A brand that sells toys and gadgets online needs a camera quadcopter with guarded rotors for first-time pilots, mostly children of ten and up and their parents. They fly in living rooms and gardens, hit walls, land hard and want to see what the camera sees on a phone. Most returns in this class come from broken propellers, bent guards and flat batteries. The buyer must be able to replace all three at home, and small damage must not end in a return. The pilot must also be able to tell nose from tail in the air.

The remote and the charger exist already. The charger takes single 3.7 V lithium packs, which are charged outside the craft.

| Need | Target or limit |
|---|---|
| Volume | 50,000 a year |
| Factory cost, with one battery, without remote and charger | US$20 |
| Ready to fly, guards on | within 350 x 350 x 60 mm |
| Flying mass | 130 g at most |
| Payload | its own camera only |
| Supply and mean power | 3.7 V, 14 W |
| Flight time in a hover | 0.13 h (about 8 minutes) |
| Camera | 720p over Wi-Fi; view set by hand from level to straight down |
| Bump into a wall | 0.8 m/s, or 4 N on a guard, without touching a blade |
| Thumb on the camera or the battery's release, pushed as far as it goes | 15 N without breakage |
| Blocked rotor | motor current cut within 0.5 s |
| Change of battery or guard | no tools |
| Change of a propeller | one small screwdriver, body closed |
| Use | indoors and calm, dry gardens, 5 to 35 °C |

---

**What eight minutes and a wall demand**

Flight takes 14 W x 0.13 h = 1.8 Wh. A 650 mAh cell at 3.7 V holds 2.4 Wh, so a flight uses 76% of it. I design for 100 g, or 0.25 N per rotor in a hover. Crashes, thumbs and heat load the pieces harder than flight does.

Heights below count from the joint between the two body shells, 25.5 mm above the floor.

**Decisions**

1. **Rotors of 124 mm, 159 mm apart.** Ideal hover power falls as diameter grows. Rotors of half the size would need about twice the power, roughly 25 W, and would empty the cell in under 6 minutes. Rotors of 150 mm with the same gaps and guards would make the craft about 370 mm wide, over the limit. Mine leave 35 mm between neighbouring discs.

2. **Small brushed motors with one gear stage.** I estimate 2.8 mN·m at 5,500 rpm per rotor in a hover, and allow 5 mN·m at 7,000 rpm at full throttle, where the square of the speed gives 4.5. An 8 mm coreless motor gives 0.6 mN·m per ampere above 0.2 A. Driving the propeller directly, it would need 2.8/0.6 + 0.2 = 4.9 A, close to its stall current of 3.7/0.7 = 5.3 A. Brushless motors could do it, but four of them with their controllers work against the US$20. A 9-tooth pinion on a 53-tooth wheel gives 5.9:1, at about 92% efficiency.

| | Rotor needs | Motor gives | Current |
|---|---|---|---|
| Hover | 2.8 mN·m, 5,500 rpm | 0.52 mN·m, 32,400 rpm | 1.1 A |
| Full | 5 mN·m, 7,000 rpm | 0.92 mN·m, 41,200 rpm | 1.7 A |

   With the cell at 3.8 V a cold motor reaches about 42,000 rpm at 1.74 A, but with its winding at 85 °C, and so at 0.87 ohm, only 37,000: too few. Thrust follows speed squared: cold, (7,000/5,500)² = 1.6 times the hover thrust.

3. **Bronze bushes instead of ball bearings.** The tooth force is 5/10.6 = 0.5 N. With the wheel's overhang the lower bush carries about 0.6 N on 2 x 2 mm, or under 0.2 MPa. Ball bearings would cost more and gain little. The 1.97 mm shaft runs in two bushes with centres 12 mm apart. Nylon runs on acetal because the gears are dry.

4. **One holder for motor and rotor.** It fixes the 12.4 mm between gear centres in a single moulding, so the fit of the two shells cannot disturb the mesh. The motor can may reach an estimated 85 °C, so the holder is glass-filled nylon and the ABS shells stay out of the press fit.

5. **Two shells form body, arms and pods.** Separate or folding arms would add four joints and their screws. Closed arms 9 mm deep with 0.9 mm walls carry the full thrust of 0.4 N per rotor with under 1 MPa in their skins (0.4 N x 80 mm over 10 x 0.9 x 8 mm³). Keys and tabs at the arms' ribs stop the halves from sliding on each other. A separate canopy covers the deck, because the power switch stands 2.8 mm above it.

6. **Gear covers that are also the feet.** Each cover keeps fingers off the gears and ends in a hollow polypropylene foot, which gives in a hard landing. The belly stands 9 mm off the floor.

7. **Guards that plug in.** A full ring would shield more but weigh more, and a flat wall meets the outboard arcs before it meets a blade. Each guard is an outboard arc on three spokes. The spokes stay low under the blades and rise beyond the tips, with about 11 mm from blade tip to the nearest rod. Keels stiffen them. A peg takes the bump and two hooks hold the guard, so it changes by hand.

8. **Propellers on a hexagon.** The hexagon carries the torque and one screw only retains, so drag cannot unscrew it. One or two moulded pips match each propeller to its pods. The front pair is blue and the rear lights are red, to tell nose from tail.

9. **A camera tilted by hand.** A servo would add mass, cost and a gear to strip. The barrel turns on two pins. An O-ring of 1 mm cord sits in a 0.8 mm gap on each side and holds the setting. A lug stops it at 0 and 90°.

10. **A battery that slides in from the tail.** A door with a loose lead would be cheaper to mould, but leads tear and plugs get forced. Here two blades meet a socket at the end of the channel. The catch is a tongue 19 mm long, 18 wide and 1.2 thick. It frees its 0.8 mm barb at about 4 N and 0.8% strain (end-loaded beam, ABS at 2.2 GPa).

11. **Current limit and leads.** The flight board measures each motor's current, so that its firmware can hold it to 1.8 A, under the 2 A of its plug, and shut the motor off after 0.3 s at the limit. Each arm carries a motor pair and a light pair of 0.7 mm leads, gripped in slots so that they stay put while the shells close. Motor plugs have 1.25 mm pitch and light plugs 1 mm, so they cannot be swapped. The camera's ribbon stands in a loop that pays out as it tilts.

**Making 50,000 a year**

- ABS, injection moulded: both shells, canopy, top panel, camera halves, battery tray and lid. Most ribs and bosses carry 0.6° of draft. One mould makes both camera halves.
- Polypropylene, moulded: propellers, guards, gear covers.
- Acetal wheel and stem, nylon pinion, glass-filled nylon holder, polystyrene light lenses: moulded.
- Rotor shaft: headed from stainless wire, knurled, then ground on the journal.
- Flight and light boards: etched FR4, with parts soldered on.
- Foam tape and barometer pad: die-cut.
- Bought: motors, bushes, cell, lens module, video board, aerial, O-rings, connectors, switch and 30 tapping screws.

**Assembly**

1. Press the pinion onto each motor, then bushes and motor into the holder. Press the wheel onto the shaft, push the shaft up through the bushes and press on the stem.
2. Lay lenses, light boards, video board and camera in the lower shell. Add the four drives and the flight board, then plug in the leads.
3. Close the upper shell and fit the four arm screws. Fit the gear covers; their twelve screws also clamp the holders.
4. Screw on the canopy from below. Add guards, propellers and the battery, whose case is welded shut over the cell.

**Check against the brief**

| Target | Verdict |
|---|---|
| 50,000 a year | met by the processes: moulding, heading, etched boards and die-cut foam |
| US$20 | not costed yet: get quotes before release; brushed motors, bushes, hand tilt and shared moulds serve it |
| 350 x 350 x 60 mm | met: 317 x 306 x 49 mm |
| 130 g | to be tested: designed for 100 g, but a rough estimate comes nearer 115 g |
| Own camera only | met |
| 3.7 V, 14 W | voltage met; power missed at 115 g: in a hover the motors take 4 x 1.2 A x 3.0 V = 14.4 W, and the video board 1.3 W more |
| 0.13 h | to be tested cold and on an aged cell: 16 W takes 2.1 of 2.4 Wh, so a larger cell may be needed |
| 720p over Wi-Fi | met by the bought module's rating |
| Level to straight down | met: 0 to 90° |
| 0.8 m/s or 4 N | to be tested; I expect little to spare. Work out first whether a guard takes 37 mJ (115 g at 0.8 m/s) without touching a blade; if not, deepen its keels |
| 15 N thumb | to be tested |
| Cut within 0.5 s | to be tested: 0.3 s intended, but it needs firmware outside this design |
| Battery and guard without tools | battery met, at about 4 N on its catch; the pull on the guard's hooks is to be tested |
| Propeller with one screwdriver, body closed | met: one screw from above |
| Nose and tail told apart | to be tested in daylight |
| 5 to 35 °C, dry | to be tested, motor heat above all: the caps' ABS ribs touch the cans, and need nylon pads if they soften |
| Hard landings | to be tested from a height you name; they must not free the catch, whose tab hangs 4.5 mm off the floor |
| Existing charger and remote | open: does the charger fit the pack's blade socket, and the remote the flight board's radio? |

Still open:
- Thrust reserve shrinks as the cell empties, to perhaps 1.4 times the weight, or 1.2 times at 115 g. Stronger motors or a lighter craft must restore it.
- The gears are dry and unsealed, so sand will wear them. The covers' vents need a fine mesh.
- Replacing the flight board means undoing 24 screws, the propellers' included. I propose to swap such returns for a new craft.

Most urgent: the rotors are open toward each other, so a chair leg between two guards can reach the blades, and so can a child's hand. Longer arcs on added spokes must close these gaps, and keep off the blades at 4 N, before the model that follows is released. They can't use up the 130 g: a hover would then take 4 x 1.32 A x 3.24 V + 1.3 W = 18.4 W, and in 0.13 h the cell's whole 2.4 Wh.

The model still lacks these longer arcs and added spokes. It also hovers at about 16 W, before longer arcs add to that. Will you allow this, or must the craft come down to 100 g?

design.py (build123d, millimetres) builds the pieces and their assembly, and ends with product, the parts list, where each made piece names the folder of its shop programs. Its other words: bodies: what moves as one, the first standing still; joins: how the copies of a body hold; joints: a tree, each at 0 in the pose drawn; after: joints that move first; holds_by: the pair that keeps a setting, or hand, or load; stops: copies that meet at the end of a range; couples: gears, screws, belts and cables; followers: pushed along until they touch; cables: drawn only; order: each copy with the way it comes from, and how far; show: about six seconds of the product at work; comes_out: pulls right out; limbs: a latch, tab or flap that bends as part of its piece; yearly: how many are made in a year; spec: the ratings, loads, sizes and flows of such a product; drives: what moves each axis; tools: tool points with their payload; balances: it walks, flies, swims or balances. Part 1 of 2:

FILE: design.py
"""Geared camera quadcopter: X shell, four guarded rotors, tilting camera, slide-in battery. The nose points to -y."""

import functools
from copy import deepcopy
from math import acos, asin, atan2, cos, degrees, exp, hypot, pi, radians, sin, sqrt, tan, tanh

from build123d import *


# ---- Airframe. Heights count from the joint between the two shells.
SPLIT = 25.5  # that joint above the floor
WALL, STOUT = 0.9, 1  # of the shells, and of the small mouldings
DRAFT = 0.6  # degrees, on ribs, bosses and bores
ROTOR_SPACING = 159
CORNERS = {"front left": (1, -1), "front right": (-1, -1), "rear right": (-1, 1), "rear left": (1, 1)}
ARM_DEPTH = 4.5  # of each shell
CEILING = ARM_DEPTH - WALL
ARM_PROFILE = [(0, 0), (0.05, 1.3), (3.2, ARM_DEPTH)]  # (inset, height)
ARM_TIP, ARM_ANGLE = (69.9, 72), 41.5  # where an arm's centre line enters its pod
ARM_RIBS = (-15.5, -42)  # along the arm
ARM_SCREW, LIGHT_AT = -51, -28  # along the arm
LEAD_D, LEAD_SIDE, LEAD_Z = 0.7, 3.6, -1.1  # each pair of leads runs beside the arm's centre line, under the joint
LEAD_SLOT, TAB_FROM = 1.3, 5.5  # the slots that grip a pair, and where the register tabs begin
KEY_L, KEY_T, KEY_DEPTH = 4, 1.1, 1.2  # the upper shell's shear keys, which bear on the arms' ribs

# An outline is its left half, tail to nose: (x, y, share of the profile's inset), and SMOOTH where a curve runs through.
SMOOTH = True
REAR_ARM = [(15, 40, 1.05), (70.5, 82.7, 0.7), (79.5, 70.3, 0.7)]
WAIST = [(30.5, 20.5, 1), (26.7, 14.1, 1, SMOOTH), (24.7, 6.4, 1, SMOOTH), (24.7, -1.4, 1, SMOOTH), (25.5, -8.4, 1, SMOOTH), (27.1, -13.7, 1, SMOOTH), (30.1, -19.1, 1, SMOOTH), (34.6, -24.6, 1)]
CROSS = REAR_ARM + WAIST + [(x, -y, k) for x, y, k in reversed(REAR_ARM)]
TAIL_Y, NOSE_Y = 52, -63.4
TAIL = [(13.8, TAIL_Y, 0.35), (22.4, 45.4, 0.6)]
NOSE = [(25.8, -50.3, 1), (21, -57.2, 0.9, SMOOTH), (14.8, -62, 0.8), (0, NOSE_Y, 0.8, SMOOTH)]
FUSELAGE = TAIL + [(22.4, 26, 0.9), (20.5, 14, 0.65), (20.5, -9, 0.65), (25.8, -26, 1)] + NOSE
PLINTH_PROFILE = [(0, 0), (0.2, ARM_DEPTH)]
BELLY = 16.5
HULL_PROFILE = [(0, 0), (0.3, 5.5), (2.6, BELLY - 4), (7, BELLY)]
BELLY_FLOOR = WALL - BELLY
BELLY_VENTS, BELLY_VENT, BELLY_VENT_PITCH, BELLY_VENT_Y = 3, (19.8, 14.2), 16.3, 12.5  # under the battery
VIDEO_VENTS, VIDEO_VENT, VIDEO_VENT_PITCH, VIDEO_VENT_Y = 2, (25, 7), 8.8, -32.3  # under the video board
EYE_AT, EYE_R = (20.4, -57.2), 2.3  # the studs at the corners of the nose
RAIL_X, RAIL_Y = 9.9, (31, 50.5)  # the two rails that roof the battery channel from its mouth
DECK_WINDOW = [(RAIL_X - 0.2, 49.5, 0), (RAIL_X - 0.2, RAIL_Y[0] - 0.2, 0), (17.5, RAIL_Y[0] - 0.2, 0), (17.5, 17, 0), (18.9, 14, 0), (18.9, -14, 0), (18, -17, 0), (18, -37.5, 0),
               (22.5, -39, 0), (22.5, -50, 0), (17.5, -55.5, 0), (13.5, -58.5, 0), (11, -58.5, 0), (11, -49.5, 0), (3.5, -49.5, 0), (3.5, -57, 0)]
BRIDGE_X, BRIDGE_W, BRIDGE_T, SPRUE_D = DECK_WINDOW[4][0], 5, 1.6, 3.2  # the bridge across that window and the sprue post on it

# ---- Pods
POD_ANGLE, DRIVE_ANGLE = 35.3, 39  # from x: the pod's long axis, and the line from motor to rotor
POD_R, LOBE_R, LOBE_AT = 14.5, 12.6, 8.3
POD_TOP = 8.2
POD_PROFILE = [(0, 0), (0.7, POD_TOP - 1.6), (2.1, POD_TOP)]
POD_LOWER_PROFILE = [(0, 0), (0.4, ARM_DEPTH)]
DOME = [(17, -1), (12.3, 4.9), (11.2, 5), (10.8, 5.9), (8.1, 6.7), (7.6, 7.7), (4, 9)]  # (radius, height)
HOOD_RAMP = [(-4.5, -1), (5.5, 9.8)]  # (outboard, height)
ARC_R, ARC_W, ARC_SPAN = 10.7, 1, 110
STEM_HOLE = 5.8
CAP_TOP = 12.8
CAP = [(6.1, 0), (5.25, CAP_TOP - 0.3), (4.95, CAP_TOP)]
CAP_VENTS, CAP_VENT_W = [(54, 6.8), (117, 4.8)], 2  # (angle to either side, height of the foot)
DUCT = [(2.2, -1, 1), (2.2, -5.5, 1), (1.2, -6.5, 1)]  # the lead duct on each cap's inboard side
DUCT_PROFILE = [(0, 0), (0.2, CAP_TOP - 1.2), (0.9, CAP_TOP - 0.4)]
PEG_AT, PEG_D = 15.8, 3.2  # the guard's peg
PEG_ROOT_D, PEG_SEAT, PEG_SLEEVE = 4, 0, 4  # its root, the top of the root's seat, and the mouth of the sleeve for its tip
LEDGE_Y, LEDGE_Z, HOOK_W, HOOK_T, HOOK_BARB = 4.2, 2.3, 3.2, 1.3, 0.5  # the guard's two hooks snap over ledges beside the peg
EAR_R, EAR_ANGLE, TAIL_EAR, EAR_T, LEG_W = 14.1, 36.5, 24.5, 1, 3.4  # the three screws of a pod
EARS = [(EAR_R * cos(radians(a)), EAR_R * sin(radians(a))) for a in (EAR_ANGLE, -EAR_ANGLE)] + [(-TAIL_EAR, 0)]
GEAR_WELL_R = 11.4
PIP_D, PIP_H, PIP_PITCH, POD_PIP, BLADE_PIP = 1, 0.3, 1.8, 4.9, 7  # one pip marks propeller A and its pods, two mark B

# ---- Screws
SCREW_D, SHORT_SCREW, LONG_SCREW = 1.4, 5, 7
PILOT, CLEAR, BOSS_D, HEAD_POCKET, DRIVER_HOLE = 1.1, 1.6, 2 * SCREW_D, 3.1, 3.4
PILOT_DEPTH = 4.7  # half a millimetre past each screw's tip
ARM_SEAT = -2.6  # where the head of an arm screw bears
PIN_D = 1.5

# ---- Canopy. Heights count from the deck of the upper shell.
CROWN, CROWN_Y, CROWN_R = 9.5, 5, 440
SHOULDER, SHOULDER_FALL = 16.5, 0.16
STEP = 1
SLANT = [(0, 0), (11, 11)]
SPINE = [(19.4, 56, 0.62), (20.2, 28, 0.62, SMOOTH), (21.2, 4, 0.6, SMOOTH), (21.9, -14, 0.65, SMOOTH), (21.4, -32, 0.66, SMOOTH), (19.4, -49, 0.66, SMOOTH), (15.8, -68, 0.66)]
CHEEKS = [(13.5, -5, 0.12), (25.6, -18.8, 0.26), (25.4, -70, 0.26)]
HOOD = [(36, 33.2, 0.7), (36, -44, 0.85), (26, -51.7, 0.85, SMOOTH), (16, -59.3, 0.85), (0, -61.8, 0.85, SMOOTH)]
WING, WING_T = [(17, 48.9), (22.1, 45), (24.4, 35.5), (25.6, 25.8), (20.4, 15.3), (17, 15.3)], STOUT
TAIL_BEVEL = [(53, 3.9), (47.5, 7.6)]  # (y, height)
CHANNEL_W, CHANNEL_SIDE, CHANNEL_DEPTH = 15.2, 1.4, 0.8
VENT_PANEL = [(3.6, 38.3, 1), (6.2, 37.3, 1, SMOOTH), (7.4, 34.8, 1), (8.2, 24, 1)]
VENT_PANEL_PROFILE, VENT_PANEL_DROP = [(0, 6), (2.3, CROWN)], 0.4  # it lies a step under the hood
VENTS, VENT_PITCH, VENT_W, VENT_Y = 4, 2.7, 1.2, (27.6, 35.8)
RING_AT, RING, RING_DISH = (13.5, 38.2), [(4.7, 0), (4.4, 7.8), (3.8, 8.6)], (5.8, 0.6)
LOUVRE, LOUVRE_STEP, LOUVRE_DEPTH = [(15.5, 27), (18.5, 29.4), (18.7, 26.4), (15.5, 23.8)], (0.2, -5.8), 1
BUTTON_Y, BUTTON_R, BUTTON_NECK, BUTTON_ROOT = 17.7, 3.5, 2.8, 24.3
BUTTON_SLIT = 0.8  # wide enough for the mould's steel
SYMBOL_R, SYMBOL_W, SYMBOL_DEPTH = 2.3, 0.5, 0.25
PANEL = [(5.9, 11.2, 0), (8, 9.1, 0), (8, -10.5, 0), (5.9, -12.6, 0)]
PANEL_SEAM, PANEL_PEGS = 0.5, (8.4, -9.8)
HATCH = [(5, 6.3, 0), (6.3, 5, 0), (6.3, -6.4, 0), (5, -7.7, 0)]  # under the panel
SCOOP_W, SCOOP_BACK, SCOOP_LIP, SCOOP_DEPTH = 25.4, -48.6, -55.7, 2
GRILLE, GRILLE_PITCH, GRILLE_W, GRILLE_Y = 10, 2.4, 1.1, (-50.7, -48.2)
CANOPY_SCREWS = [(s * x, y) for x, y in (RING_AT, (20.5, -34)) for s in (1, -1)]
CANOPY_PINS = [(s * 20.5, -26) for s in (1, -1)]

# ---- Drive
MODULE, PINION_TEETH, GEAR_TEETH, SHIFT, BACKLASH = 0.4, 9, 53, 0.4, 0.1
CENTRES = MODULE * (PINION_TEETH + GEAR_TEETH) / 2
TIGHT, BUSH_TIGHT, SEAT_GRIP = 0.05, 0.03, 2.8  # interference of press fits in plastic, and the length of a seat that has no draft
MOTOR_D, MOTOR_L, MOTOR_SHAFT, MOTOR_E, MOTOR_NOSE, MOTOR_Z = 8, 16, 1, 4.5, 3, -6.6
MOTOR_KNURL = (1.07, 10)  # the knurl's diameter and teeth
HOLDER_WALL, POCKET_L, POCKET_HOLE, POCKET_WINDOW, WINDOW_FOOT = 0.85, 9, 5.4, 3.6, -2.2
PINION_Z, PINION_L, PINION_BORE = MOTOR_Z - 4.2, 3.1, 0.99
GEAR_Z, GEAR_W, GEAR_RIM_R, GEAR_SPOKES, GEAR_SPOKE, GEAR_HUB_D = PINION_Z + 0.6, 1.8, 8.9, 6, 1.2, 4.2
BUSH_D, BUSH_BORE, BUSH_L, BUSH_PROUD = 4, 2, 2, 0.2
TOWER_Z, TOWER_D, TOWER_BORE = (MOTOR_Z - 0.6, 6.4), BUSH_D + 2 * HOLDER_WALL, 3.1
END_FLOAT = 0.4
HUB_Z = (PINION_Z, TOWER_Z[0] - BUSH_PROUD - END_FLOAT)
SHAFT_D, KNURL_D, SHAFT_HEAD, TIP_D, TIP_L = 1.97, 2.05, (3, 0.7), 1.75, 6
STEM_Z, STEM_D, HEX, HEX_L = (TOWER_Z[1] + BUSH_PROUD, 19.2), 4.6, 3.8, 5.4
COVER_WALL, COVER_R, COVER_TAIL_R, COVER_PROFILE = 0.8, 12.4, 6.2, [(0, 0), (0.3, 6.1), (3, 8.4)]
FOOT = [(4.2, 0), (2.6, SPLIT - ARM_DEPTH - 1), (1.7, SPLIT - ARM_DEPTH)]
COVER_VENTS, COVER_VENT_R, MOTOR_VENT, COVER_PIN = 6, (4.9, 10.4), 3.6, 21
FOOT_GUSSET = [(3, 0), (9.2, 0), (9.2, 0.8), (3, 4.5)]  # (radius, depth under the cover)

# ---- Propeller
PROP_Z, PROP_D = 21, 124
PROP_POSE = dict(zip(CORNERS, (42.7, 134.2, 45.8, 130.6)))
BLADE = [(-3.6, -6), (57, -5.3), (60.8, -4), (PROP_D / 2, -0.3), (60.9, 3.3), (58, 5.1), (20.4, 13.5), (18.2, 13.4), (10.8, 9.4)]
BLADE_ANGLE, TWIST_ROOT, CAMBER = ((19, 21), (62, 11)), 6, 0.011  # (radius, degrees)
BLADE_EDGE, BLADE_BODY, BLADE_ROOT = 0.75, 0.3, 0.6  # thickness, and what is added at the spar and at the hub
PROP_HUB_D, PROP_BORE, PROP_SCREW = 6.4, 4.2, (1.7, 5)
PROP_HUB_Z = STEM_Z[1] - PROP_Z - HEX_L + 0.1  # the hub's lower end, under the blades' root

# ---- Guard
GUARD_R, GUARD_ROD, GUARD_SPOKE, GUARD_CORNER = 78.2, 2.4, 2.1, 6.5
SPOKE_ROOT, SPOKE_ANGLE = (15.6, 7.3), 39.7
GUARD_HUB_T, GUARD_HUB_W, GUARD_FLAT = 4, 18.6, 23
GUARD_Z = -ARM_DEPTH - 1.2
GUARD_RISE = [(100, 21), (24, 46), (4, -67)]  # from the side the spokes stay low under the blades and rise beyond their tips: (radius, turn)
KEEL_T, KEEL_DEPTH = (1.2, 0.95), 5.3  # the keel under each spoke: its thickness at root and edge, and its greatest depth
KEEL = [(15, 4.5), (23, 5.1), (40, 4.7), (58, 4), (67, 3), (72, 0.7)]  # (radius, depth)
GUSSET_R, PEG_TIP, PEG_PLAY, PEG_CORE = 3, POD_TOP - 1.3, 0.05, 1.8

# ---- Lights
LENS_L, LENS_W, LENS_DEPTH, LENS_FLANGE = 12.6, 5.4, 2.2, 1
LIGHT_BOARD, BOARD_T = (LENS_L + 2 * LENS_FLANGE, LENS_W + 2 * LENS_FLANGE), 0.8
LIGHT_PADS, LEAD_HOLE = [(-4, 0.9), (-4, -0.9)], 0.7
LIGHT_TOP = -CEILING + WALL + BOARD_T

# ---- Camera
CAMERA_Y, CAMERA_Z, CAMERA_R, CAMERA_HALF = -52, -8.2, 8.5, 7.6
PIVOT_D, PIVOT_L, ORING_CORD, ORING_GAP = 4, 2.4, 1, 0.8
BAY, BAY_BACK = CAMERA_HALF + ORING_GAP, CAMERA_Y + CAMERA_R + 0.8
LENS_D, BEZEL_D, BEZEL_OUT, SENSOR, SENSOR_Y = 6.6, 9, 9.2, 8.5, 0.5
LUG_R, LUG_T, LUG_L = 11.4, 1.6, 6.5
FINGER_WEB = [(-3, 0.2), (-6.8, 1.4)]  # its lower edge, clear of the bay's cheek and of the tab on it: (y from the pin, height)
RIBBON_W, RIBBON_ANGLE, CAMERA_PEG_R = 6, 35, 6.4
VIDEO_BOARD, VIDEO_Y, VIDEO_Z = (35, 17, 1), -30, BELLY_FLOOR + 4.4  # it stands clear of the belly, with air on both faces
VIDEO_HOLES = [(s * 15.3, -2) for s in (1, -1)]
AERIAL, AERIAL_PATCH = (5, 11, 0.3), (-13, -47.5)

# ---- Battery
CASE_W, CASE_H, CASE_Y, LID_T, LIP_T = 27.6, 10.4, (-15, TAIL_Y), STOUT, 1.2
WELD_RIDGE = (0.5, 0.3)  # the lid's energy director: width and height
CASE_PLAY, HEADROOM = 0.2, 0.3
CHANNEL_X, CHANNEL_TOP = CASE_W / 2 + CASE_PLAY, BELLY_FLOOR + CASE_H + HEADROOM
CELL, CELL_Y, TAPE = (25, 41.5, 7.5), 11.7, (22, 12, 0.5)
LATCH_W, LATCH_T, LATCH_Y, LATCH_LIFT, THUMB_PAD = 18, 1.2, (31, 50), 6.6, 5.4  # its lift in degrees
BARB_W, BARB_Y, BARB, BARB_PLAY = 8, (40.3, 43.5), 0.8, 0.4
MOUTH_Y, LUG_W, LUG_REACH, LUG_RAMP, KERB_Y = 46.5, 1.8, 2.4, 0.7, (25, 36)
NOTCH_Y, GRIPS, GRIP_Y, GRIP_PITCH, GRIP_H = 42.5, 4, 44, 2, 0.4  # the hull's finger notches, and the ribs that they lay bare on the case
JACK, BLADE_X, BLADE_Z, BLADE_SIZE = (8.6, 4.6, 5.6), 2, 3.7, (0.6, 3.6, 2.5)
PLUG, JACK_TAIL = (10, 4.4), 3

# ---- Flight board
BOARD, BOARD_Z, BOARD_EAR_R = (30, 50), -3, 2.4
BOARD_HOLES = [(x * 16.2, y * 10.5) for x, y in CORNERS.values()]
BOARD_TOP = BOARD_Z + BOARD_T
PLUG_Y, PLUG_PIN, PLUG_PLAY = -17.9, 1.4, 0.2
END_STOP = (CASE_Y[0] - 0.1 - WALL, CASE_Y[0] - 0.1)
PLUG_FRONT = END_STOP[0] - PLUG_PLAY
PLUG_BACK = PLUG_FRONT - PLUG[1]
PITCH, SOCKET_DEPTH, SOCKET_H, SOCKET_PIN = 1.25, 4.45, 3.5, 0.4  # Molex PicoBlade 53048 and 51021
SOCKET_X = BOARD[0] / 2 - SOCKET_DEPTH
MOTOR_SOCKETS = [(x * SOCKET_X, y * 21.6, -90 * x) for x, y in CORNERS.values()]  # (x, y, turn)
LIGHT_PITCH, LIGHT_SOCKET, LIGHT_MOUTH, LIGHT_PLUG = 1, (4, 4.25, 2.9), 2.6, (3, 5, 2.8)  # JST SH SM02B and SHR-02V: a motor's plug does not go in
LIGHT_SOCKETS = [(x * 11.8, y * 16, -90 * x) for x, y in CORNERS.values()]
VIDEO_SOCKET = (0, SOCKET_DEPTH - BOARD[1] / 2 - 0.6, 180)
SWITCH_W, SWITCH_H, SWITCH_BODY, SWITCH_BUTTON, SWITCH_TRAVEL = 6, 9.5, 3.5, 3.5, 0.25
BAROMETER_AT, BAROMETER_PAD = (-8.5, 8), (6, 6, 4)
AERIAL_AT = (13.4, -0.5)
MOTOR_OHMS, MOTOR_AMPS = 0.7, 1.8  # a motor's winding, and the current at which the controller limits it


# ---- Places
def places(x, y, angle):
    """The same place on each of the four arms."""
    return [Location((sx * x, sy * y, 0), (0, 0, degrees(atan2(sy * sin(radians(angle)), sx * cos(radians(angle)))))) for sx, sy in CORNERS.values()]


PODS = places(ROTOR_SPACING / 2, ROTOR_SPACING / 2, POD_ANGLE)
DRIVES = places(ROTOR_SPACING / 2, ROTOR_SPACING / 2, DRIVE_ANGLE)
ARMS = places(*ARM_TIP, ARM_ANGLE)
ROTORS = [Location(pod.position, (0, 0, turn)) for pod, turn in zip(PODS, PROP_POSE.values())]
MOTORS = [drive * Pos(-CENTRES, 0) for drive in DRIVES]
SENSE = {name: x * y for name, (x, y) in CORNERS.items()}  # +1 is anticlockwise from above


def at_each(frames, *solids):
    return [frame * deepcopy(solid) for frame in frames for solid in solids]


# ---- Drafted features and faceted bodies
def ring(points, z):
    return Wire.make_polygon([(x, y, z) for x, y in points])


def ruled(wires):
    """A straight loft through the wires, with true planes where its sides are flat."""
    faces = Solid.make_loft(wires, True).faces()
    for n, face in enumerate(faces):
        if face.geom_type == GeomType.BSPLINE:
            a, b, c, d = (face.position_at(u, v) for u, v in ((0, 0), (1, 0), (1, 1), (0, 1)))
            if (face.position_at(0.5, 0.5) - (a + b + c + d) / 4).length < 1e-7 and abs((b - a).cross(d - a).normalized().dot(c - a)) < 1e-7:
                faces[n] = Face(Wire.make_polygon([a, b, c, d]))
    return Solid(Shell(faces))


def box(x0, x1, y0, y1, z0, z1):
    return Solid.make_box(abs(x1 - x0), abs(y1 - y0), abs(z1 - z0), Plane((min(x0, x1), min(y0, y1), min(z0, z1))))


def rib(x0, x1, y0, y1, root, tip, draft=DRAFT):
    """A block of these sizes at its tip, which grows toward its root."""
    (x0, x1), (y0, y1), grow = sorted((x0, x1)), sorted((y0, y1)), abs(tip - root) * tan(radians(draft))
    return ruled([ring([(x0 - g, y0 - g), (x1 + g, y0 - g), (x1 + g, y1 + g), (x0 - g, y1 + g)], z) for g, z in ((grow, root), (0, tip))])


def post(x, y, d, root, tip, draft=DRAFT):
    """A boss or core pin of this diameter at its tip, which grows toward its root."""
    plane, length = Plane((x, y, root), x_dir=(1, 0, 0), z_dir=(0, 0, tip - root)), abs(tip - root)
    return Solid.make_cone(d / 2 + length * tan(radians(draft)), d / 2, length, plane) if draft else Solid.make_cylinder(d / 2, length, plane)


def pilot(x, y, mouth, way=1):
    """The cored hole for a tapping screw, upward or downward."""
    return post(x, y, PILOT + 0.05 - 2 * PILOT_DEPTH * tan(radians(DRAFT)), mouth, mouth + way * PILOT_DEPTH)


def mitre(a, b, c, offset):
    """The corner b of a path, moved to the right of it."""
    normals = [((q[1] - p[1]) / (n := hypot(q[0] - p[0], q[1] - p[1])), (p[0] - q[0]) / n) for p, q in ((a, b), (b, c))]
    reach = offset / (1 + normals[0][0] * normals[1][0] + normals[0][1] * normals[1][1])
    return tuple(b[i] + reach * (normals[0][i] + normals[1][i]) for i in (0, 1))


def inward(profile, wall):
    """The profile of the room behind a wall. It runs on past the rim."""
    if not wall:
        return profile
    (i0, z0), (i1, z1) = profile[:2]
    lean = (i1 - i0) / (z1 - z0)
    path = [(i0 - 3 * lean, z0 - 3), (i0 - 2 * lean, z0 - 2), *profile[1:], (profile[-1][0] + 1, profile[-1][1])]
    first, *rest = [mitre(a, b, c, wall) for a, b, c in zip(path, path[1:], path[2:])]
    if len(rest) > 1 and rest[-1][1] < rest[-2][1] + 0.1:  # a small edge break leaves a plain corner inside
        rest[-2:] = [(first[0] + lean * (rest[-1][1] - first[1]), rest[-1][1])]
    return [(first[0] + lean * (z0 - 1 - first[1]), z0 - 1), *rest]


def whole(half):
    return half + [(-p[0], *p[1:]) for p in reversed(half) if p[0]]


def plan(half, inset=0):
    points = whole(half)
    return [mitre(points[i - 1], p, points[(i + 1) % len(points)], inset) for i, p in enumerate(points)]


def faceted(half, profile, wall=0, way=1, inset=0):
    """A body on a symmetric outline, whose sides follow the profile upward or downward. With a wall: the room in it."""
    points, wires = whole(half), []
    levels = [inward([(i * p[2] + inset, z) for i, z in profile], wall) for p in points]
    corners = [i for i, p in enumerate(points) if len(p) == 3] + [len(points)]
    for n in range(len(levels[0])):
        spots = [Vector(*mitre(points[i - 1], p, points[(i + 1) % len(points)], levels[i][n][0]), way * levels[i][n][1]) for i, p in enumerate(points)]
        runs = [(spots + spots[:1])[a:b + 1] for a, b in zip(corners, corners[1:])]
        steps = [[hypot(q[0] - p[0], q[1] - p[1]) for p, q in zip(points[a:b], (points + points[:1])[a + 1:b + 1])] for a, b in zip(corners, corners[1:])]
        wires.append(Wire([Edge.make_line(*run) if len(run) == 2 else Edge.make_spline(run, parameters=[sum(step[:k]) / sum(step) for k in range(len(run))]) for run, step in zip(runs, steps)]))
    return ruled(wires)


def egg(big, small, apart, profile, wall=0, way=1):
    """A body on two circles and their tangents, the small one along x."""
    c, wires = (big - small) / apart, []
    for inset, z in inward(profile, wall):
        a, b, s, z, end = big - inset, small - inset, sqrt(1 - c * c), way * z, apart / abs(apart)
        p = [(a * c, a * s, z), (-end * a, 0, z), (a * c, -a * s, z), (apart + b * c, -b * s, z), (apart + end * b, 0, z), (apart + b * c, b * s, z)]
        wires.append(Wire([Edge.make_three_point_arc(*p[:3]), Edge.make_line(p[2], p[3]), Edge.make_three_point_arc(*p[3:]), Edge.make_line(p[5], p[0])]))
    return ruled(wires)


def turned(profile, wall=0, way=1):
    """A round body on a profile of (radius, height). With a wall: the room in it."""
    path = [(-i, 0, way * z) for i, z in inward([(-r, z) for r, z in profile], wall)]
    return Solid.revolve(Face(Wire.make_polygon([(0, 0, path[0][2]), *path, (0, 0, path[-1][2])])), 360, Axis.Z)


def prism(points, z0, z1):
    return Solid.extrude(Face(ring(points, z0)), (0, 0, z1 - z0))


def side_prism(points, x0, x1):
    """A prism along x on points of (y, z)."""
    return Solid.extrude(Face(Wire.make_polygon([(x0, y, z) for y, z in points])), (x1 - x0, 0, 0))


def sector(r0, r1, span, z0, z1):
    face = Face(Wire.make_polygon([(r0, 0, z0), (r1, 0, z0), (r1, 0, z1), (r0, 0, z1)]))
    return Solid.revolve(face, span, Axis.Z).rotate(Axis.Z, -span / 2)


def eyes(wall, way, height):
    stud = turned([(EYE_R, 0), (EYE_R - 0.15, height - 1.1), (EYE_R - 1, height)], wall, way)
    return at_each([Location((s * EYE_AT[0], EYE_AT[1], 0), (0, 0, 90)) for s in (1, -1)], stud)


# ---- Upper shell
@functools.cache
def upper_body(wall=0):
    """Arms, plinth, pods and motor caps from outside; with a wall, the room in them."""
    (u0, z0), (u1, z1) = HOOD_RAMP
    back = wall * hypot(u1 - u0, z1 - z0) / (z1 - z0)
    ramp = Rot(0, 0, -90) * side_prism([(u0 + back, z0 - 0.001), (u1 + back, z1), (30, z1), (30, z0 - 0.001)], -20, 20)
    pod = egg(POD_R, LOBE_R, LOBE_AT, POD_PROFILE, wall) & (turned(DOME, wall) + ramp)
    cap = turned(CAP, wall) + Rot(0, 0, -90) * faceted(DUCT, DUCT_PROFILE, wall)
    with BuildPart() as body:
        add(faceted(CROSS, ARM_PROFILE, wall))
        add(faceted([(*p[:2], 1, *p[3:]) for p in FUSELAGE], PLINTH_PROFILE, wall))
        add(at_each(PODS, pod))
        add(at_each(MOTORS, cap))
        add(eyes(wall, 1, 2.6))
    return body.part


def cap_vents():
    half = CAP_VENT_W / 2 - 0.2
    return at_each(MOTORS, *[Rot(0, 0, s * angle) * rib(MOTOR_D / 2 + 0.4, CAP[0][0] + 0.5, -half, half, CAP_TOP + 0.3, foot, 3) for angle, foot in CAP_VENTS for s in (1, -1)])


@functools.cache
def make_upper_shell():
    ear_top, finger = -CEILING + EAR_T, PIVOT_D / 2 - 0.1
    with BuildPart() as inside:
        for x, y in EARS[:2]:
            boss = Rot(0, 0, degrees(atan2(y, x - LOBE_AT))) * rib(0, 4, -0.6, 0.6, POD_TOP, 0.2)
            add(at_each(DRIVES, Pos(x, y) * boss))
        # Webs tie the camera's fingers to the nose, against a thumb that pushes the camera onto its stop
        (y0, z0), (y1, z1) = FINGER_WEB
        relief = side_prism([(CAMERA_Y + y0, z0), (CAMERA_Y + y1, z1), (NOSE_Y - 1, z1), (NOSE_Y - 1, z0 - 1), (CAMERA_Y + y0, z0 - 1)], -2 * BAY, 2 * BAY)
        add([rib(s * (BAY + 0.15), s * (BAY + 0.15 + WALL), NOSE_Y, CAMERA_Y, CEILING + 0.4, z0) - relief for s in (1, -1)])
        add(upper_body(WALL / 2), mode=Mode.INTERSECT)
    with BuildPart() as keys:  # they keep the halves of each arm from sliding on each other
        blocks = Part(at_each(ARMS, *[rib(u - WALL / 2 - 0.1 - KEY_L, u - WALL / 2 - 0.1, -14, 14, ARM_DEPTH, -KEY_DEPTH) for u in ARM_RIBS]))
        add(blocks & upper_body(WALL / 2) & box(-ROTOR_SPACING, ROTOR_SPACING, -ROTOR_SPACING, ROTOR_SPACING, 0, ARM_DEPTH))
        add(blocks & lower_body(WALL + 0.1))
        add(faceted(CROSS, [(0, -2), (0.2, ARM_DEPTH)], inset=WALL + 0.1 + KEY_T), mode=Mode.SUBTRACT)
    with BuildPart() as shell:
        add(upper_body())
        add(upper_body(WALL), mode=Mode.SUBTRACT)
        add(inside.part)
        add(keys.part)
        # Ribs in the caps bear on the motors and hold them down in their seats
        add(at_each(MOTORS, *[rib(-WALL / 2, WALL / 2, s * (MOTOR_D / 2 - 1.2), s * (MOTOR_D / 2 + 0.9), CAP_TOP - WALL / 2, MOTOR_Z + MOTOR_L) for s in (1, -1)]))
        # Screw bosses, the guards' sleeves and the posts on the light boards
        add(at_each(DRIVES, *[post(x, y, BOSS_D, POD_TOP - 0.8 if x > 0 else ARM_DEPTH - 0.5, ear_top) for x, y in EARS]))
        add(at_each(ARMS, post(ARM_SCREW, 0, BOSS_D, CEILING + 0.4, ARM_SEAT + EAR_T), post(LIGHT_AT + 2, 0, 1.4, CEILING + 0.4, LIGHT_TOP)))
        add(at_each(PODS, post(PEG_AT, 0, PEG_D + 2 * WALL + 0.2, POD_TOP - 0.5, PEG_SLEEVE)))
        add([pod * post(POD_PIP, y, PIP_D, POD_TOP - 0.1, POD_TOP + PIP_H, 10) for pod, sense in zip(PODS, SENSE.values()) for y in ((0,) if sense < 0 else (PIP_PITCH / 2, -PIP_PITCH / 2))])
        # Fingers that cap the camera's pins, with the stops for looking down
        for s in (1, -1):
            add(rib(s * (BAY + 0.15), s * (BAY + 0.15 + WALL), CAMERA_Y - finger, CAMERA_Y + finger, CEILING + 0.4, CAMERA_Z + PIVOT_D / 2 + 0.1))
            add(rib(s * (LUG_L - 2.5), s * (BAY + 0.6), CAMERA_Y - LUG_T / 2 - 1.5 * WALL, CAMERA_Y - LUG_T / 2 - 0.02, CEILING + 0.4, CAMERA_Z + CAMERA_R + 1.2))
        add(at_each(DRIVES, *[pilot(x, y, ear_top) for x, y in EARS]), mode=Mode.SUBTRACT)
        add(at_each(ARMS, pilot(ARM_SCREW, 0, ARM_SEAT + EAR_T)), mode=Mode.SUBTRACT)
        # Openings of the pods: stem, guard peg, arc vent, cap vents
        add(at_each(PODS, post(0, 0, STEM_HOLE, POD_TOP - 2, POD_TOP + 1, 0), post(PEG_AT, 0, PEG_D, PEG_SLEEVE - 0.5, POD_TOP + 0.1), post(PEG_AT, 0, PEG_D, PEG_SLEEVE, PEG_SLEEVE + 0.5, 30), sector(ARC_R - ARC_W / 2, ARC_R + ARC_W / 2, ARC_SPAN, POD_TOP - 1.5, POD_TOP + 1)), mode=Mode.SUBTRACT)
        add(cap_vents(), mode=Mode.SUBTRACT)
        # The deck under the canopy has a window, and a bridge across it. The shell fills from the post on the bridge, which ends under the top panel
        add(prism(plan(DECK_WINDOW), CEILING - 0.1, ARM_DEPTH + 1), mode=Mode.SUBTRACT)
        add([rib(-BRIDGE_X - 1, BRIDGE_X + 1, -BRIDGE_W / 2, BRIDGE_W / 2, ARM_DEPTH, ARM_DEPTH - BRIDGE_T), post(0, 0, SPRUE_D, ARM_DEPTH, CAP_TOP, 1)])
        # Rails over the battery, with a lead-in at the mouth
        lead_in = side_prism([(RAIL_Y[1] - 2, CHANNEL_TOP), (RAIL_Y[1] + 1, CHANNEL_TOP), (RAIL_Y[1] + 1, CHANNEL_TOP + 1)], -CHANNEL_X, CHANNEL_X)
        add([rib(s * RAIL_X, s * (RAIL_X + WALL - 0.1), *RAIL_Y, CEILING + 0.4, CHANNEL_TOP) - lead_in for s in (1, -1)])
        add([post(x, y, CLEAR, CEILING - 0.1, ARM_DEPTH + 1, 0) for x, y in CANOPY_SCREWS + CANOPY_PINS], mode=Mode.SUBTRACT)
    return shell.part


# ---- Canopy
def crown(y):
    return CROWN - CROWN_R + sqrt(CROWN_R ** 2 - (y - CROWN_Y) ** 2)


def arched(section):
    """A section of (x, depth under the crown), drawn along the canopy's arch."""
    axis = Axis((0, CROWN_Y, CROWN - CROWN_R), (1, 0, 0))
    return Solid.revolve(Face(Wire.make_polygon([(x, CROWN_Y, CROWN - depth) for x, depth in section])).rotate(axis, -12), 24, axis)


def arch(drop, fall=0):
    """All that lies under the canopy's roof, lowered by drop at its shoulders and falling away sideways."""
    knee, edge = [(s * (SHOULDER - 4), drop - 4 * fall) for s in (-1, 1) if fall], drop + fall * (40 - SHOULDER)
    return arched([(-40, 30), (-40, edge), *knee, (40, edge), (40, 30)])


def scoop(grow):
    rise = (crown(SCOOP_LIP) - crown(SCOOP_BACK) + SCOOP_DEPTH) / (SCOOP_BACK - SCOOP_LIP)
    wires = []
    for spread, lift in ((0, -grow), (2.2 - grow / 2, 4)):
        x, back, front = SCOOP_W / 2 + grow * 0.6 + spread, SCOOP_BACK + grow * 0.6 + spread + grow * (lift > 0), SCOOP_LIP - 0.6
        wires.append(Wire.make_polygon([(px, py, crown(SCOOP_LIP) + rise * (SCOOP_LIP - py) + lift) for px, py in ((x - 1, back), (x, back - 1), (x, front), (-x, front), (-x, back - 1), (1 - x, back))]))
    return ruled(wires)


def louvres(grow):
    levels = [([mitre(LOUVRE[i - 1], p, LOUVRE[(i + 1) % 4], -grow - (z - CROWN / 2) * tan(radians(1))) for i, p in enumerate(LOUVRE)], z) for z in (-2, CROWN + 1)]
    return [ruled([ring([(s * (x + n * LOUVRE_STEP[0]), y + n * LOUVRE_STEP[1]) for x, y in outline], z) for outline, z in levels]) for s in (1, -1) for n in (0, 1)]


@functools.cache
def canopy_body(wall=0):
    """The canopy from outside; with a wall, the room in it."""
    cheeks = faceted(CHEEKS, SLANT, wall)
    hood = ((faceted(SPINE, SLANT, wall) & arch(wall)) + (cheeks & arch(STEP + wall, SHOULDER_FALL))) & faceted(HOOD, SLANT, wall)
    deck = (faceted(SPINE, SLANT, wall, inset=0.6) & arch(STEP + wall)) + (cheeks & arch(2 * STEP + wall, SHOULDER_FALL))
    floor, top = (CHANNEL_W / 2 + wall / 4, STEP + CHANNEL_DEPTH + wall), (CHANNEL_W / 2 + wall / 4 + 1.5 * CHANNEL_SIDE, STEP - CHANNEL_DEPTH / 2 + wall)
    channel = arched([floor, top, (-top[0], top[1]), (-floor[0], floor[1])]) & box(-20, 20, VENT_Y[0] - 3, TAIL_Y + 9, -5, CROWN + 1)
    (y0, z0), (y1, z1) = TAIL_BEVEL
    down = wall * hypot(y1 - y0, z1 - z0) / (y0 - y1)
    with BuildPart() as body:
        add(deck)
        add(channel, mode=Mode.SUBTRACT)
        add(side_prism([(y0, z0 - down), (y1, z1 - down), (y0, z1)], -30, 30), mode=Mode.SUBTRACT)
        add(hood)
        add(faceted(VENT_PANEL, VENT_PANEL_PROFILE, wall) & arch(VENT_PANEL_DROP + wall))
        add([Pos(s * RING_AT[0], RING_AT[1]) * Rot(0, 0, 90 + 90 * s) * turned(RING, wall * (1 + RING_DISH[1] / WALL)) for s in (1, -1)])
        add(faceted([(*p[:2], 0.05, *p[3:]) for p in TAIL + [(31, 38.8, 0), (31, -42.8, 0)] + NOSE], SLANT, wall, inset=0.25), mode=Mode.INTERSECT)
        add(scoop(wall), mode=Mode.SUBTRACT)
        spine = faceted(SPINE, SLANT, wall + LOUVRE_DEPTH)
        for louvre in louvres(wall):
            add(louvre - spine, mode=Mode.SUBTRACT)
        add(prism(plan(PANEL, -wall), 1, CROWN + 1) - arch(STOUT + wall), mode=Mode.SUBTRACT)  # the top panel's seat
    return body.part


@functools.cache
def make_canopy():
    with BuildSketch() as slit:
        for grow, mode in ((BUTTON_SLIT, Mode.ADD), (0, Mode.SUBTRACT)):
            with Locations((0, BUTTON_Y)):
                Circle(BUTTON_R + grow, mode=mode)
                Rectangle(BUTTON_NECK + 2 * grow, BUTTON_ROOT - BUTTON_Y, align=(Align.CENTER, Align.MIN), mode=mode)
    with BuildSketch() as symbol:
        with Locations((0, BUTTON_Y)):
            Circle(SYMBOL_R + SYMBOL_W / 2)
            Circle(SYMBOL_R - SYMBOL_W / 2, mode=Mode.SUBTRACT)
            Rectangle(SYMBOL_R, 2 * SYMBOL_R, align=(Align.CENTER, Align.MAX), mode=Mode.SUBTRACT)
        with Locations((0, BUTTON_Y - 0.6)):
            Rectangle(SYMBOL_W, 1.8 * SYMBOL_R)
    with BuildSketch(Plane.XY.offset(CROWN - 5)) as vents:
        with Locations((0, sum(VENT_Y) / 2)):
            with GridLocations(VENT_PITCH, 0, VENTS, 1):
                SlotOverall(VENT_Y[1] - VENT_Y[0], VENT_W, rotation=90)
    with BuildSketch(Plane.XY.offset(1)) as grille:
        with Locations((0, sum(GRILLE_Y) / 2)):
            with GridLocations(GRILLE_PITCH, 0, GRILLE, 1):
                Rectangle(GRILLE_W, GRILLE_Y[1] - GRILLE_Y[0])
    ring_top, dish = RING[-1][1], RING_DISH[0] / 2
    with BuildPart() as canopy:
        add(canopy_body())
        add([prism([(s * x, y) for x, y in WING], 0, WING_T) for s in (1, -1)])
        add(canopy_body(WALL), mode=Mode.SUBTRACT)
        with Locations(*[(s * RING_AT[0], RING_AT[1], ring_top) for s in (1, -1)]):
            Cone(dish - RING_DISH[1], dish, RING_DISH[1], align=(Align.CENTER, Align.CENTER, Align.MAX), mode=Mode.SUBTRACT)
        extrude(vents.sketch, amount=6, mode=Mode.SUBTRACT)
        extrude(grille.sketch, amount=CROWN, mode=Mode.SUBTRACT)
        # The power button is a tongue of the roof. Its plunger rests on the switch: 0.3 too long, it presses with 0.7 N, and the switch takes 2.6 N
        extrude(slit.sketch, amount=CROWN + 1, mode=Mode.SUBTRACT)
        add([Solid.extrude(face, (0, 0, CROWN + 1)) - arch(SYMBOL_DEPTH) for face in symbol.faces()], mode=Mode.SUBTRACT)
        add(post(0, BUTTON_Y, 1.6, crown(BUTTON_Y) - 0.5, BOARD_TOP + SWITCH_H - ARM_DEPTH))
        # The hatch under the top panel, screw bosses and locating pins
        add([prism(plan(HATCH), 5, CROWN + 1), *[post(0, y, CLEAR, 5, CROWN + 1, 0) for y in PANEL_PEGS]], mode=Mode.SUBTRACT)
        for x, y in CANOPY_SCREWS:
            roof = ring_top - RING_DISH[1] if y > 0 else crown(y) - STEP - SHOULDER_FALL * (abs(x) - SHOULDER)
            add(post(x, y, BOSS_D, roof - 0.55, 0, 1))
            add(pilot(x, y, 0), mode=Mode.SUBTRACT)
        for x, y in CANOPY_PINS:
            add(post(x, y, PIN_D, 0, -1.4, 0))
            add(post(x, y, PIN_D + 0.3, crown(y) - STEP - SHOULDER_FALL * (abs(x) - SHOULDER) - 0.5, 0))
    return canopy.part


def make_top_panel():
    with BuildPart() as panel:
        add(prism(plan(PANEL, PANEL_SEAM), 5, CROWN + 1) & arched([(-10, 0), (10, 0), (10, STOUT), (-10, STOUT)]))
        for y in PANEL_PEGS:
            add(Pos(0, y, crown(y) - WALL / 2) * turned([(PIN_D / 2, 0), (PIN_D / 2, 2), (PIN_D / 2 - 0.25, 2.3)], way=-1))
    return panel.part


# ---- Lower shell
def finger_notches(wall=0):
    """The corners of the tail are left off beside the battery, so that finger and thumb reach its sides. With a wall: what the hull's room loses."""
    inner = CHANNEL_X + 0.35 if wall else CHANNEL_X - 0.2
    return [rib(s * inner, s * 2 * CHANNEL_X, NOTCH_Y - wall, TAIL_Y + 3, -BELLY - 0.5, CHANNEL_TOP + wall, 1.5) for s in (1, -1)]


def lead_slots():
    """Across a rib, one to each side: the slot that grips a pair of leads, with a flared mouth."""
    flank = [(LEAD_SLOT / 2, LEAD_Z - LEAD_D), (LEAD_SLOT / 2 + 0.02, -0.4), (LEAD_SLOT / 2 + 0.3, 0.1)]
    return [side_prism([(side + y, z) for y, z in flank] + [(side - y, z) for y, z in reversed(flank)], -2, 2) for side in (LEAD_SIDE, -LEAD_SIDE)]


@functools.cache
def lower_body(wall=0):
    with BuildPart() as body:
        add(faceted(CROSS, ARM_PROFILE, wall, -1))
        hull = faceted(FUSELAGE, HULL_PROFILE, wall, -1)
        add(hull - finger_notches(wall) if wall else hull)
        add(at_each(PODS, egg(POD_R, LOBE_R, LOBE_AT, POD_LOWER_PROFILE, wall, -1)))
        add(eyes(wall, -1, 6))
    return body.part


def lower_openings():
    """What the cavity forms from below: camera bay, battery mouth and finger notches, the shafts under the battery lugs, screw pockets, and the driver's way to the canopy screws."""
    side, top = CHANNEL_X, CHANNEL_TOP
    bay = rib(-BAY, BAY, NOSE_Y - 3, BAY_BACK, -BELLY - 0.5, -3)
    mouth = rib(-side, side, MOUTH_Y + 0.15, TAIL_Y + 3, -BELLY - 0.5, top)
    shaft = ruled([ring([(a, -w), (b, -w), (b, w), (a, w)], z) for a, b, w, z in ((side - LUG_REACH - 0.8, side + 0.13, LUG_W / 2 + 0.9, -BELLY - 0.5), (side - LUG_REACH - 0.1, side, LUG_W / 2 + 0.2, top + 1))])
    shaft -= side_prism([(-LUG_W, top), (0.5 - LUG_W / 2, top), (LUG_W / 2, top + LUG_RAMP), (LUG_W, top + LUG_RAMP), (LUG_W, top + 2), (-LUG_W, top + 2)], 0, 2 * side)  # each lug has a ramp toward the mouth
    shafts = [Pos(0, y) * (shaft if x > 0 else shaft.mirror(Plane.YZ)) for x, y in BOARD_HOLES]
    ways = [post(x, y, DRIVER_HOLE, -BELLY - 0.5, 6 - BELLY, 2) for x, y in CANOPY_SCREWS]
    return [bay, mouth, *finger_notches(), *shafts, *ways, *at_each(ARMS, post(ARM_SCREW, 0, HEAD_POCKET, -ARM_DEPTH - 0.5, ARM_SEAT))]

@functools.cache
def make_lower_shell():
    side, top, half = CHANNEL_X, CHANNEL_TOP, WALL / 2
    root, wide, long = -BELLY + 0.1, LIGHT_BOARD[1] / 2 + 0.15, LIGHT_BOARD[0] / 2 + 0.15
    with BuildPart() as ribs:
        # Cross ribs in the arms, and forks beside the screw bosses, hold the leads while the shells are closed
        slots, fork = lead_slots(), LEAD_SIDE + LEAD_SLOT / 2 + WALL
        add(at_each(ARMS, *[Pos(u, 0) * (rib(-half, half, -14, 14, -ARM_DEPTH, 0) - slots) for u in ARM_RIBS]))
        forks = [rib(-half, half, s * (LEG_W / 2 + 0.3), s * fork, -ARM_DEPTH, 0) - slots for s in (1, -1)]
        add(at_each([arm * Pos(ARM_SCREW, 0) for arm in ARMS] + [drive * Pos(-TAIL_EAR, 0) for drive in DRIVES], *forks))
        for s in (1, -1):
            # The battery channel: a kerb behind the mouth, guides with lugs at the board's bosses, and end stops that also hold the plug
            add(rib(s * side, s * (side + WALL), *KERB_Y, root, BELLY_FLOOR + 2) - prism([(s * (side - 0.1), KERB_Y[1] - 3), (s * (side + 0.4), KERB_Y[1] + 1), (s * (side - 0.1), KERB_Y[1] + 1)], -BELLY, 0))
            for x, y in BOARD_HOLES[::3]:
                add(rib(s * (side - LUG_REACH), s * (x - 1), y - LUG_W / 2, y + LUG_W / 2, root, top + 1.5))
                add(rib(s * x, s * 24, y - half, y + half, root, BOARD_Z - 1))
                add(post(s * x, y, BOSS_D, root, BOARD_Z))
            add(rib(s * (BLADE_X + 1.2), s * 26, *END_STOP, root, BELLY_FLOOR + 6))
            add(rib(s * (PLUG[0] / 2 + 1.5), s * (PLUG[0] / 2 + 1.5 + WALL), END_STOP[0] - 4, END_STOP[0] + half, root, VIDEO_Z - 0.5))
            # Cheeks of the camera bay, and the stops for looking ahead
            slope = side_prism([(CAMERA_Y + PIVOT_D, 0.1), (BAY_BACK + 2, CAMERA_Z), (BAY_BACK + 2, 0.1)], -2 * BAY, 2 * BAY)
            add(rib(s * BAY, s * (BAY + WALL + 0.15), NOSE_Y, BAY_BACK + WALL + 0.1, root, 0) - rib(-BAY, BAY, NOSE_Y - 1, BAY_BACK + 2, 1, -3) - slope)
            add(rib(s * (RIBBON_W / 2 + 1), s * (BAY + 0.5), BAY_BACK, BAY_BACK + WALL + 0.1, root, CAMERA_Z - LUG_T / 2 - 0.02))
        add([post(x, VIDEO_Y + y, BOSS_D, root, VIDEO_Z) for x, y in VIDEO_HOLES])
        add([rib(x - half, x + half, PLUG_BACK - PLUG_PLAY - 2.3, PLUG_BACK - PLUG_PLAY, root, VIDEO_Z - 0.5) for x in (BLADE_X, -BLADE_X)])  # they back the plug
        add(lower_body(half), mode=Mode.INTERSECT)
    with BuildPart() as tabs:  # they register the upper shell
        add(at_each(ARMS, *[rib(u - half, u + half, s * TAB_FROM, s * 14, 0, 1.2) for u in ARM_RIBS for s in (1, -1)]))
        add([rib(s * BAY, s * (BAY + WALL), NOSE_Y, CAMERA_Y - 7, 0, 1.2) for s in (1, -1)])
        add(upper_body(WALL + 0.1), mode=Mode.INTERSECT)
    with BuildPart() as shell:
        add(lower_body())
        add(lower_body(WALL), mode=Mode.SUBTRACT)
        add(ribs.part)
        add(tabs.part)
        add(at_each(ARMS, post(ARM_SCREW, 0, HEAD_POCKET + 2 * WALL, -ARM_DEPTH + half, ARM_SEAT + EAR_T)))
        ledges = [rib(PEG_AT - half, PEG_AT + half, s * (PEG_ROOT_D / 2 + 0.3), s * LEDGE_Y, -ARM_DEPTH + half, LEDGE_Z) for s in (1, -1)]
        tie = rib(PEG_AT, LOBE_AT + LOBE_R - WALL + 0.2, -half, half, -ARM_DEPTH + half, PEG_SEAT - 0.5)
        add(at_each(PODS, post(PEG_AT, 0, PEG_ROOT_D + 2 * WALL, -ARM_DEPTH + half, PEG_SEAT), tie, *ledges))
        fence = [rib(LIGHT_AT - 2, LIGHT_AT + 2, s * wide, s * (wide + WALL), -ARM_DEPTH + half, LIGHT_TOP) for s in (1, -1)]
        fence += [rib(LIGHT_AT + s * long, LIGHT_AT + s * (long + WALL), -1.5, 1.5, -ARM_DEPTH + half, LIGHT_TOP) for s in (1, -1)]
        add(at_each(ARMS, *fence))
        add(lower_openings(), mode=Mode.SUBTRACT)
        # Saddles of the camera's pins
        add([rib(-BAY - 3, BAY + 3, CAMERA_Y - PIVOT_D / 2 - 0.1, CAMERA_Y + PIVOT_D / 2 + 0.1, 2, CAMERA_Z), Pos(0, CAMERA_Y, CAMERA_Z) * Rot(0, 90, 0) * post(0, 0, PIVOT_D + 0.2, -BAY - 3, BAY + 3, 0)], mode=Mode.SUBTRACT)
        # Gear wells, light windows, the latch's window and the holes
        under, over = -ARM_DEPTH - 0.1, -CEILING + 0.1
        add(at_each(DRIVES, post(0, 0, 2 * GEAR_WELL_R, under, over, 0), post(-CENTRES, 0, MOTOR_D + 2 * HOLDER_WALL + 0.6, under, over, 0), post(-COVER_PIN, 0, PIN_D + 0.1, under, over, 0), *[post(x, y, CLEAR, under, over, 0) for x, y in EARS]), mode=Mode.SUBTRACT)
        slots = [box(PEG_AT - HOOK_W / 2 - 0.25, PEG_AT + HOOK_W / 2 + 0.25, s * (LEDGE_Y + 0.1), s * (LEDGE_Y + HOOK_T + HOOK_BARB + 0.3), under, over) for s in (1, -1)]
        add(at_each(PODS, post(PEG_AT, 0, PEG_ROOT_D + PEG_PLAY, under, PEG_SEAT, 0), *slots), mode=Mode.SUBTRACT)
        add(at_each(ARMS, Pos(LIGHT_AT, 0) * oblong(LENS_L + 0.2, LENS_W + 0.2, [(0, under), (0, over)]), post(ARM_SCREW, 0, CLEAR, ARM_SEAT, 0, 0)), mode=Mode.SUBTRACT)
        add(box(-BARB_W / 2 - 0.5, BARB_W / 2 + 0.5, BARB_Y[0] - 0.6, BARB_Y[1] + BARB_PLAY, -BELLY - 1, BELLY_FLOOR + 0.1), mode=Mode.SUBTRACT)
        # Vents in the belly, under the battery and under the video board, whose air leaves by the canopy's grille
        with BuildSketch(Plane.XY.offset(-BELLY - 1)):
            with Locations((0, BELLY_VENT_Y)):
                with GridLocations(0, BELLY_VENT_PITCH, 1, BELLY_VENTS):
                    RectangleRounded(*BELLY_VENT, 2)
            with Locations((0, VIDEO_VENT_Y)):
                with GridLocations(0, VIDEO_VENT_PITCH, 1, VIDEO_VENTS):
                    RectangleRounded(*VIDEO_VENT, 2)
        extrude(amount=WALL + 1.1, mode=Mode.SUBTRACT)
        add([pilot(x, y, BOARD_Z, -1) for x, y in BOARD_HOLES] + [pilot(x, VIDEO_Y + y, VIDEO_Z, -1) for x, y in VIDEO_HOLES], mode=Mode.SUBTRACT)
    return shell.part


def oblong(length, width, profile, wall=0, way=1):
    return Pos((width - length) / 2, 0) * egg(width / 2, width / 2, length - width, profile, wall, way)


# ---- Drive
def seat(d, depth, tight):
    """A press seat from its floor up: straight, then drafted, with a lead-in."""
    r, straight = (d - tight) / 2, min(SEAT_GRIP, depth - 0.3)
    mouth = r + (depth - 0.2 - straight) * tan(radians(DRAFT))
    return turned([(r, 0), (r, straight), (mouth, depth - 0.2), (mouth + 0.15, depth)])


@functools.cache
def make_motor_holder():
    """Glass-filled nylon, which keeps its grip on a hot motor and bears the bushes' oil."""
    plate, pocket_d, pocket_top, half = (-CEILING, -CEILING + EAR_T), MOTOR_D + 2 * HOLDER_WALL, MOTOR_Z + POCKET_L, HOLDER_WALL / 2
    with BuildPart() as holder:
        with BuildSketch(Plane.XY.offset(plate[0])):
            Circle(TOWER_D / 2 + 0.6)
            for x, y in EARS:
                with Locations((x / 2, y / 2)):
                    SlotCenterToCenter(hypot(x, y), LEG_W, rotation=degrees(atan2(y, x)))
        extrude(amount=EAR_T)
        add([post(0, 0, TOWER_D, plate[0], z) for z in TOWER_Z])
        add([post(-CENTRES, 0, pocket_d, plate[0], z, 0.8) for z in (MOTOR_Z - HOLDER_WALL, pocket_top)])
        add([rib(-CENTRES, 0, -half, half, plate[0], z) for z in (plate[0] - 2, pocket_top - 1.5)])
        # Ribs under the legs; their ends centre the holder in the gear well
        add([Rot(0, 0, s * EAR_ANGLE) * rib(0, GEAR_WELL_R - 0.15, -half, half, plate[0], plate[0] - 1.8) for s in (1, -1)])
        add(Pos(-CENTRES, 0, MOTOR_Z) * seat(MOTOR_D, POCKET_L, TIGHT), mode=Mode.SUBTRACT)
        add(post(-CENTRES, 0, POCKET_HOLE, MOTOR_Z, MOTOR_Z - HOLDER_WALL, 5), mode=Mode.SUBTRACT)
        # Two windows air the can. The slit grips its leads, taut and in line with the cap's duct
        add(rib(-CENTRES - POCKET_WINDOW / 2, -CENTRES + POCKET_WINDOW / 2, -MOTOR_D, MOTOR_D, pocket_top + 1, WINDOW_FOOT, 1), mode=Mode.SUBTRACT)
        add(rib(-CENTRES - MOTOR_D, -CENTRES, -LEAD_SLOT / 2 + 0.02, LEAD_SLOT / 2 - 0.02, pocket_top + 1, LEAD_Z - LEAD_D), mode=Mode.SUBTRACT)
        for z, way in zip(TOWER_Z, (-1, 1)):
            add(Plane((0, 0, z - way * (BUSH_L - BUSH_PROUD)), z_dir=(0, 0, way)) * seat(BUSH_D, BUSH_L - BUSH_PROUD, BUSH_TIGHT), mode=Mode.SUBTRACT)
        add(post(0, 0, TOWER_BORE, TOWER_Z[1], TOWER_Z[0]), mode=Mode.SUBTRACT)
        add([post(x, y, CLEAR, *plate, 0) for x, y in EARS], mode=Mode.SUBTRACT)
    return holder.part


def teeth(count, shift, addendum):
    """An involute outline of 20 degrees, with a tooth on +x."""
    pitch = MODULE * count / 2
    base, tip, root = pitch * cos(radians(20)), pitch + MODULE * (addendum + shift), pitch - MODULE * (1.25 - shift)
    involute = lambda r: tan(acos(base / r)) - acos(base / r)
    half = (MODULE * (pi / 2 + 2 * shift * tan(radians(20))) - BACKLASH / 2) / (2 * pitch) + involute(pitch)
    start, edges = max(base, root), []
    flank = [(r, half - involute(r)) for r in (start, (start + tip) / 2, tip)]
    for n in range(count):
        spot = lambda r, a: (r * cos(2 * pi * n / count + a), r * sin(2 * pi * n / count + a))
        up, down, foot = [spot(r, -a) for r, a in flank], [spot(r, a) for r, a in reversed(flank)], flank[0][1]
        edges += [Edge.make_three_point_arc(*up), Edge.make_line(up[-1], down[0]), Edge.make_three_point_arc(*down)]
        edges.append(Edge.make_three_point_arc(down[-1], spot(root - 0.03, pi / count), spot(start, 2 * pi / count - foot)))
    return Face(Wire(edges))


@functools.cache
def make_pinion():
    with BuildPart() as pinion:
        extrude(teeth(PINION_TEETH, SHIFT, 0.8), amount=PINION_L, dir=(0, 0, 1))
        with Locations((0, 0, PINION_L)):
            CounterSinkHole(PINION_BORE / 2, MOTOR_SHAFT / 2 + 0.2)
    return pinion.part


@functools.cache
def make_main_gear():
    with BuildPart() as gear:
        extrude(Pos(0, 0, GEAR_Z) * teeth(GEAR_TEETH, -SHIFT, 0.95), amount=GEAR_W, dir=(0, 0, 1))
        Cylinder(GEAR_RIM_R, 2 * SPLIT, mode=Mode.SUBTRACT)
        with Locations((0, 0, GEAR_Z + GEAR_W / 2)):
            with PolarLocations(GEAR_RIM_R / 2 + 0.3, GEAR_SPOKES):
                Box(GEAR_RIM_R, GEAR_SPOKE, GEAR_SPOKE)
        add(post(0, 0, GEAR_HUB_D, *HUB_Z, 0))
        with Locations(Plane((0, 0, HUB_Z[0]), z_dir=(0, 0, -1))):
            CounterSinkHole((KNURL_D - TIGHT) / 2, KNURL_D / 2 + 0.15)
    return gear.part


@functools.cache
def make_rotor_shaft():
    with BuildPart() as shaft:
        add(post(0, 0, SHAFT_HEAD[0], HUB_Z[0] - SHAFT_HEAD[1], HUB_Z[0], 0))
        fillet(shaft.edges().group_by(Axis.Z)[0], 0.3)
        add(post(0, 0, KNURL_D, HUB_Z[0], HUB_Z[1] - 0.2, 0))  # knurled for the gear
        add(post(0, 0, SHAFT_D, HUB_Z[0], STEM_Z[0], 0))
        add(post(0, 0, TIP_D, STEM_Z[0], STEM_Z[0] + TIP_L, 0))  # knurled for the stem: the crests rise to 1.9 at most, and pass the bushes
        chamfer(shaft.edges().group_by(Axis.Z)[-1], 0.15)
    return shaft.part


@functools.cache
def make_stem():
    shoulder = STEM_Z[1] - HEX_L
    with BuildPart() as stem:
        add(post(0, 0, STEM_D, shoulder, STEM_Z[0]))
        with BuildSketch(Plane.XY.offset(shoulder)):
            RegularPolygon(HEX / 2, 6, major_radius=False)
        extrude(amount=HEX_L, taper=DRAFT)
        chamfer(stem.edges().group_by(Axis.Z)[-1], 0.3)
        with Locations(Plane((0, 0, STEM_Z[0]), z_dir=(0, 0, -1))):  # the bore's floor sets the end float
            CounterSinkHole((TIP_D - TIGHT) / 2, TIP_D / 2 + 0.15, TIP_L)
        add(post(0, 0, 0.75 * PROP_SCREW[0], STEM_Z[1], STEM_Z[0], 0), mode=Mode.SUBTRACT)
    return stem.part


def cover_body(wall=0):
    return egg(COVER_R, COVER_TAIL_R, -CENTRES, COVER_PROFILE, wall, -1) + turned(FOOT, wall, -1)


@functools.cache
def make_gear_cover():
    """Polypropylene, so that the foot gives in a hard landing."""
    depth = COVER_PROFILE[-1][1]
    with BuildPart() as cover:
        add(cover_body())
        with BuildSketch():
            for x, y in EARS:
                with Locations((x / 2, y / 2)):
                    SlotCenterToCenter(hypot(x, y), LEG_W + 0.2, rotation=degrees(atan2(y, x)))
        extrude(amount=-EAR_T)
        flanks = [Wire.make_polygon([(r, s * (COVER_WALL / 2 + 0.1 - h * tan(radians(1))), 0.3 - depth - h) for r, h in FOOT_GUSSET]) for s in (1, -1)]
        with PolarLocations(0, COVER_VENTS, 180 / COVER_VENTS):
            add(ruled(flanks))
        add(cover_body(COVER_WALL), mode=Mode.SUBTRACT)
        add(post(-COVER_PIN, 0, PIN_D, 0, WALL - 0.1, 0))
        add([post(x, y, CLEAR, 0, -EAR_T, 0) for x, y in EARS], mode=Mode.SUBTRACT)
        add(post(-CENTRES - 1, 0, MOTOR_VENT, -depth - 1, -depth + COVER_WALL + 0.1, 0), mode=Mode.SUBTRACT)
        with PolarLocations(0, COVER_VENTS):
            add(sector(*COVER_VENT_R, 360 / COVER_VENTS - 16, -depth - 1, -COVER_PROFILE[1][1]), mode=Mode.SUBTRACT)
    return cover.part


# ---- Propellers
def blade_middle(a, b):
    """The height of the clockwise blades' camber surface, a along them and b across."""
    (r0, angle0), (r1, angle1) = BLADE_ANGLE
    twist = tanh(a / TWIST_ROOT)
    return -twist * tan(radians(angle0 + (angle1 - angle0) * (abs(a) - r0) / (r1 - r0))) * b - CAMBER * twist ** 2 * b * (b - 4 * twist)


def blade_thickness(a, b):
    return BLADE_EDGE + BLADE_BODY * exp(-(b / 5) ** 2 - (a / 55) ** 2) + BLADE_ROOT * exp(-(a / 10) ** 2 - (b / 5.5) ** 2)
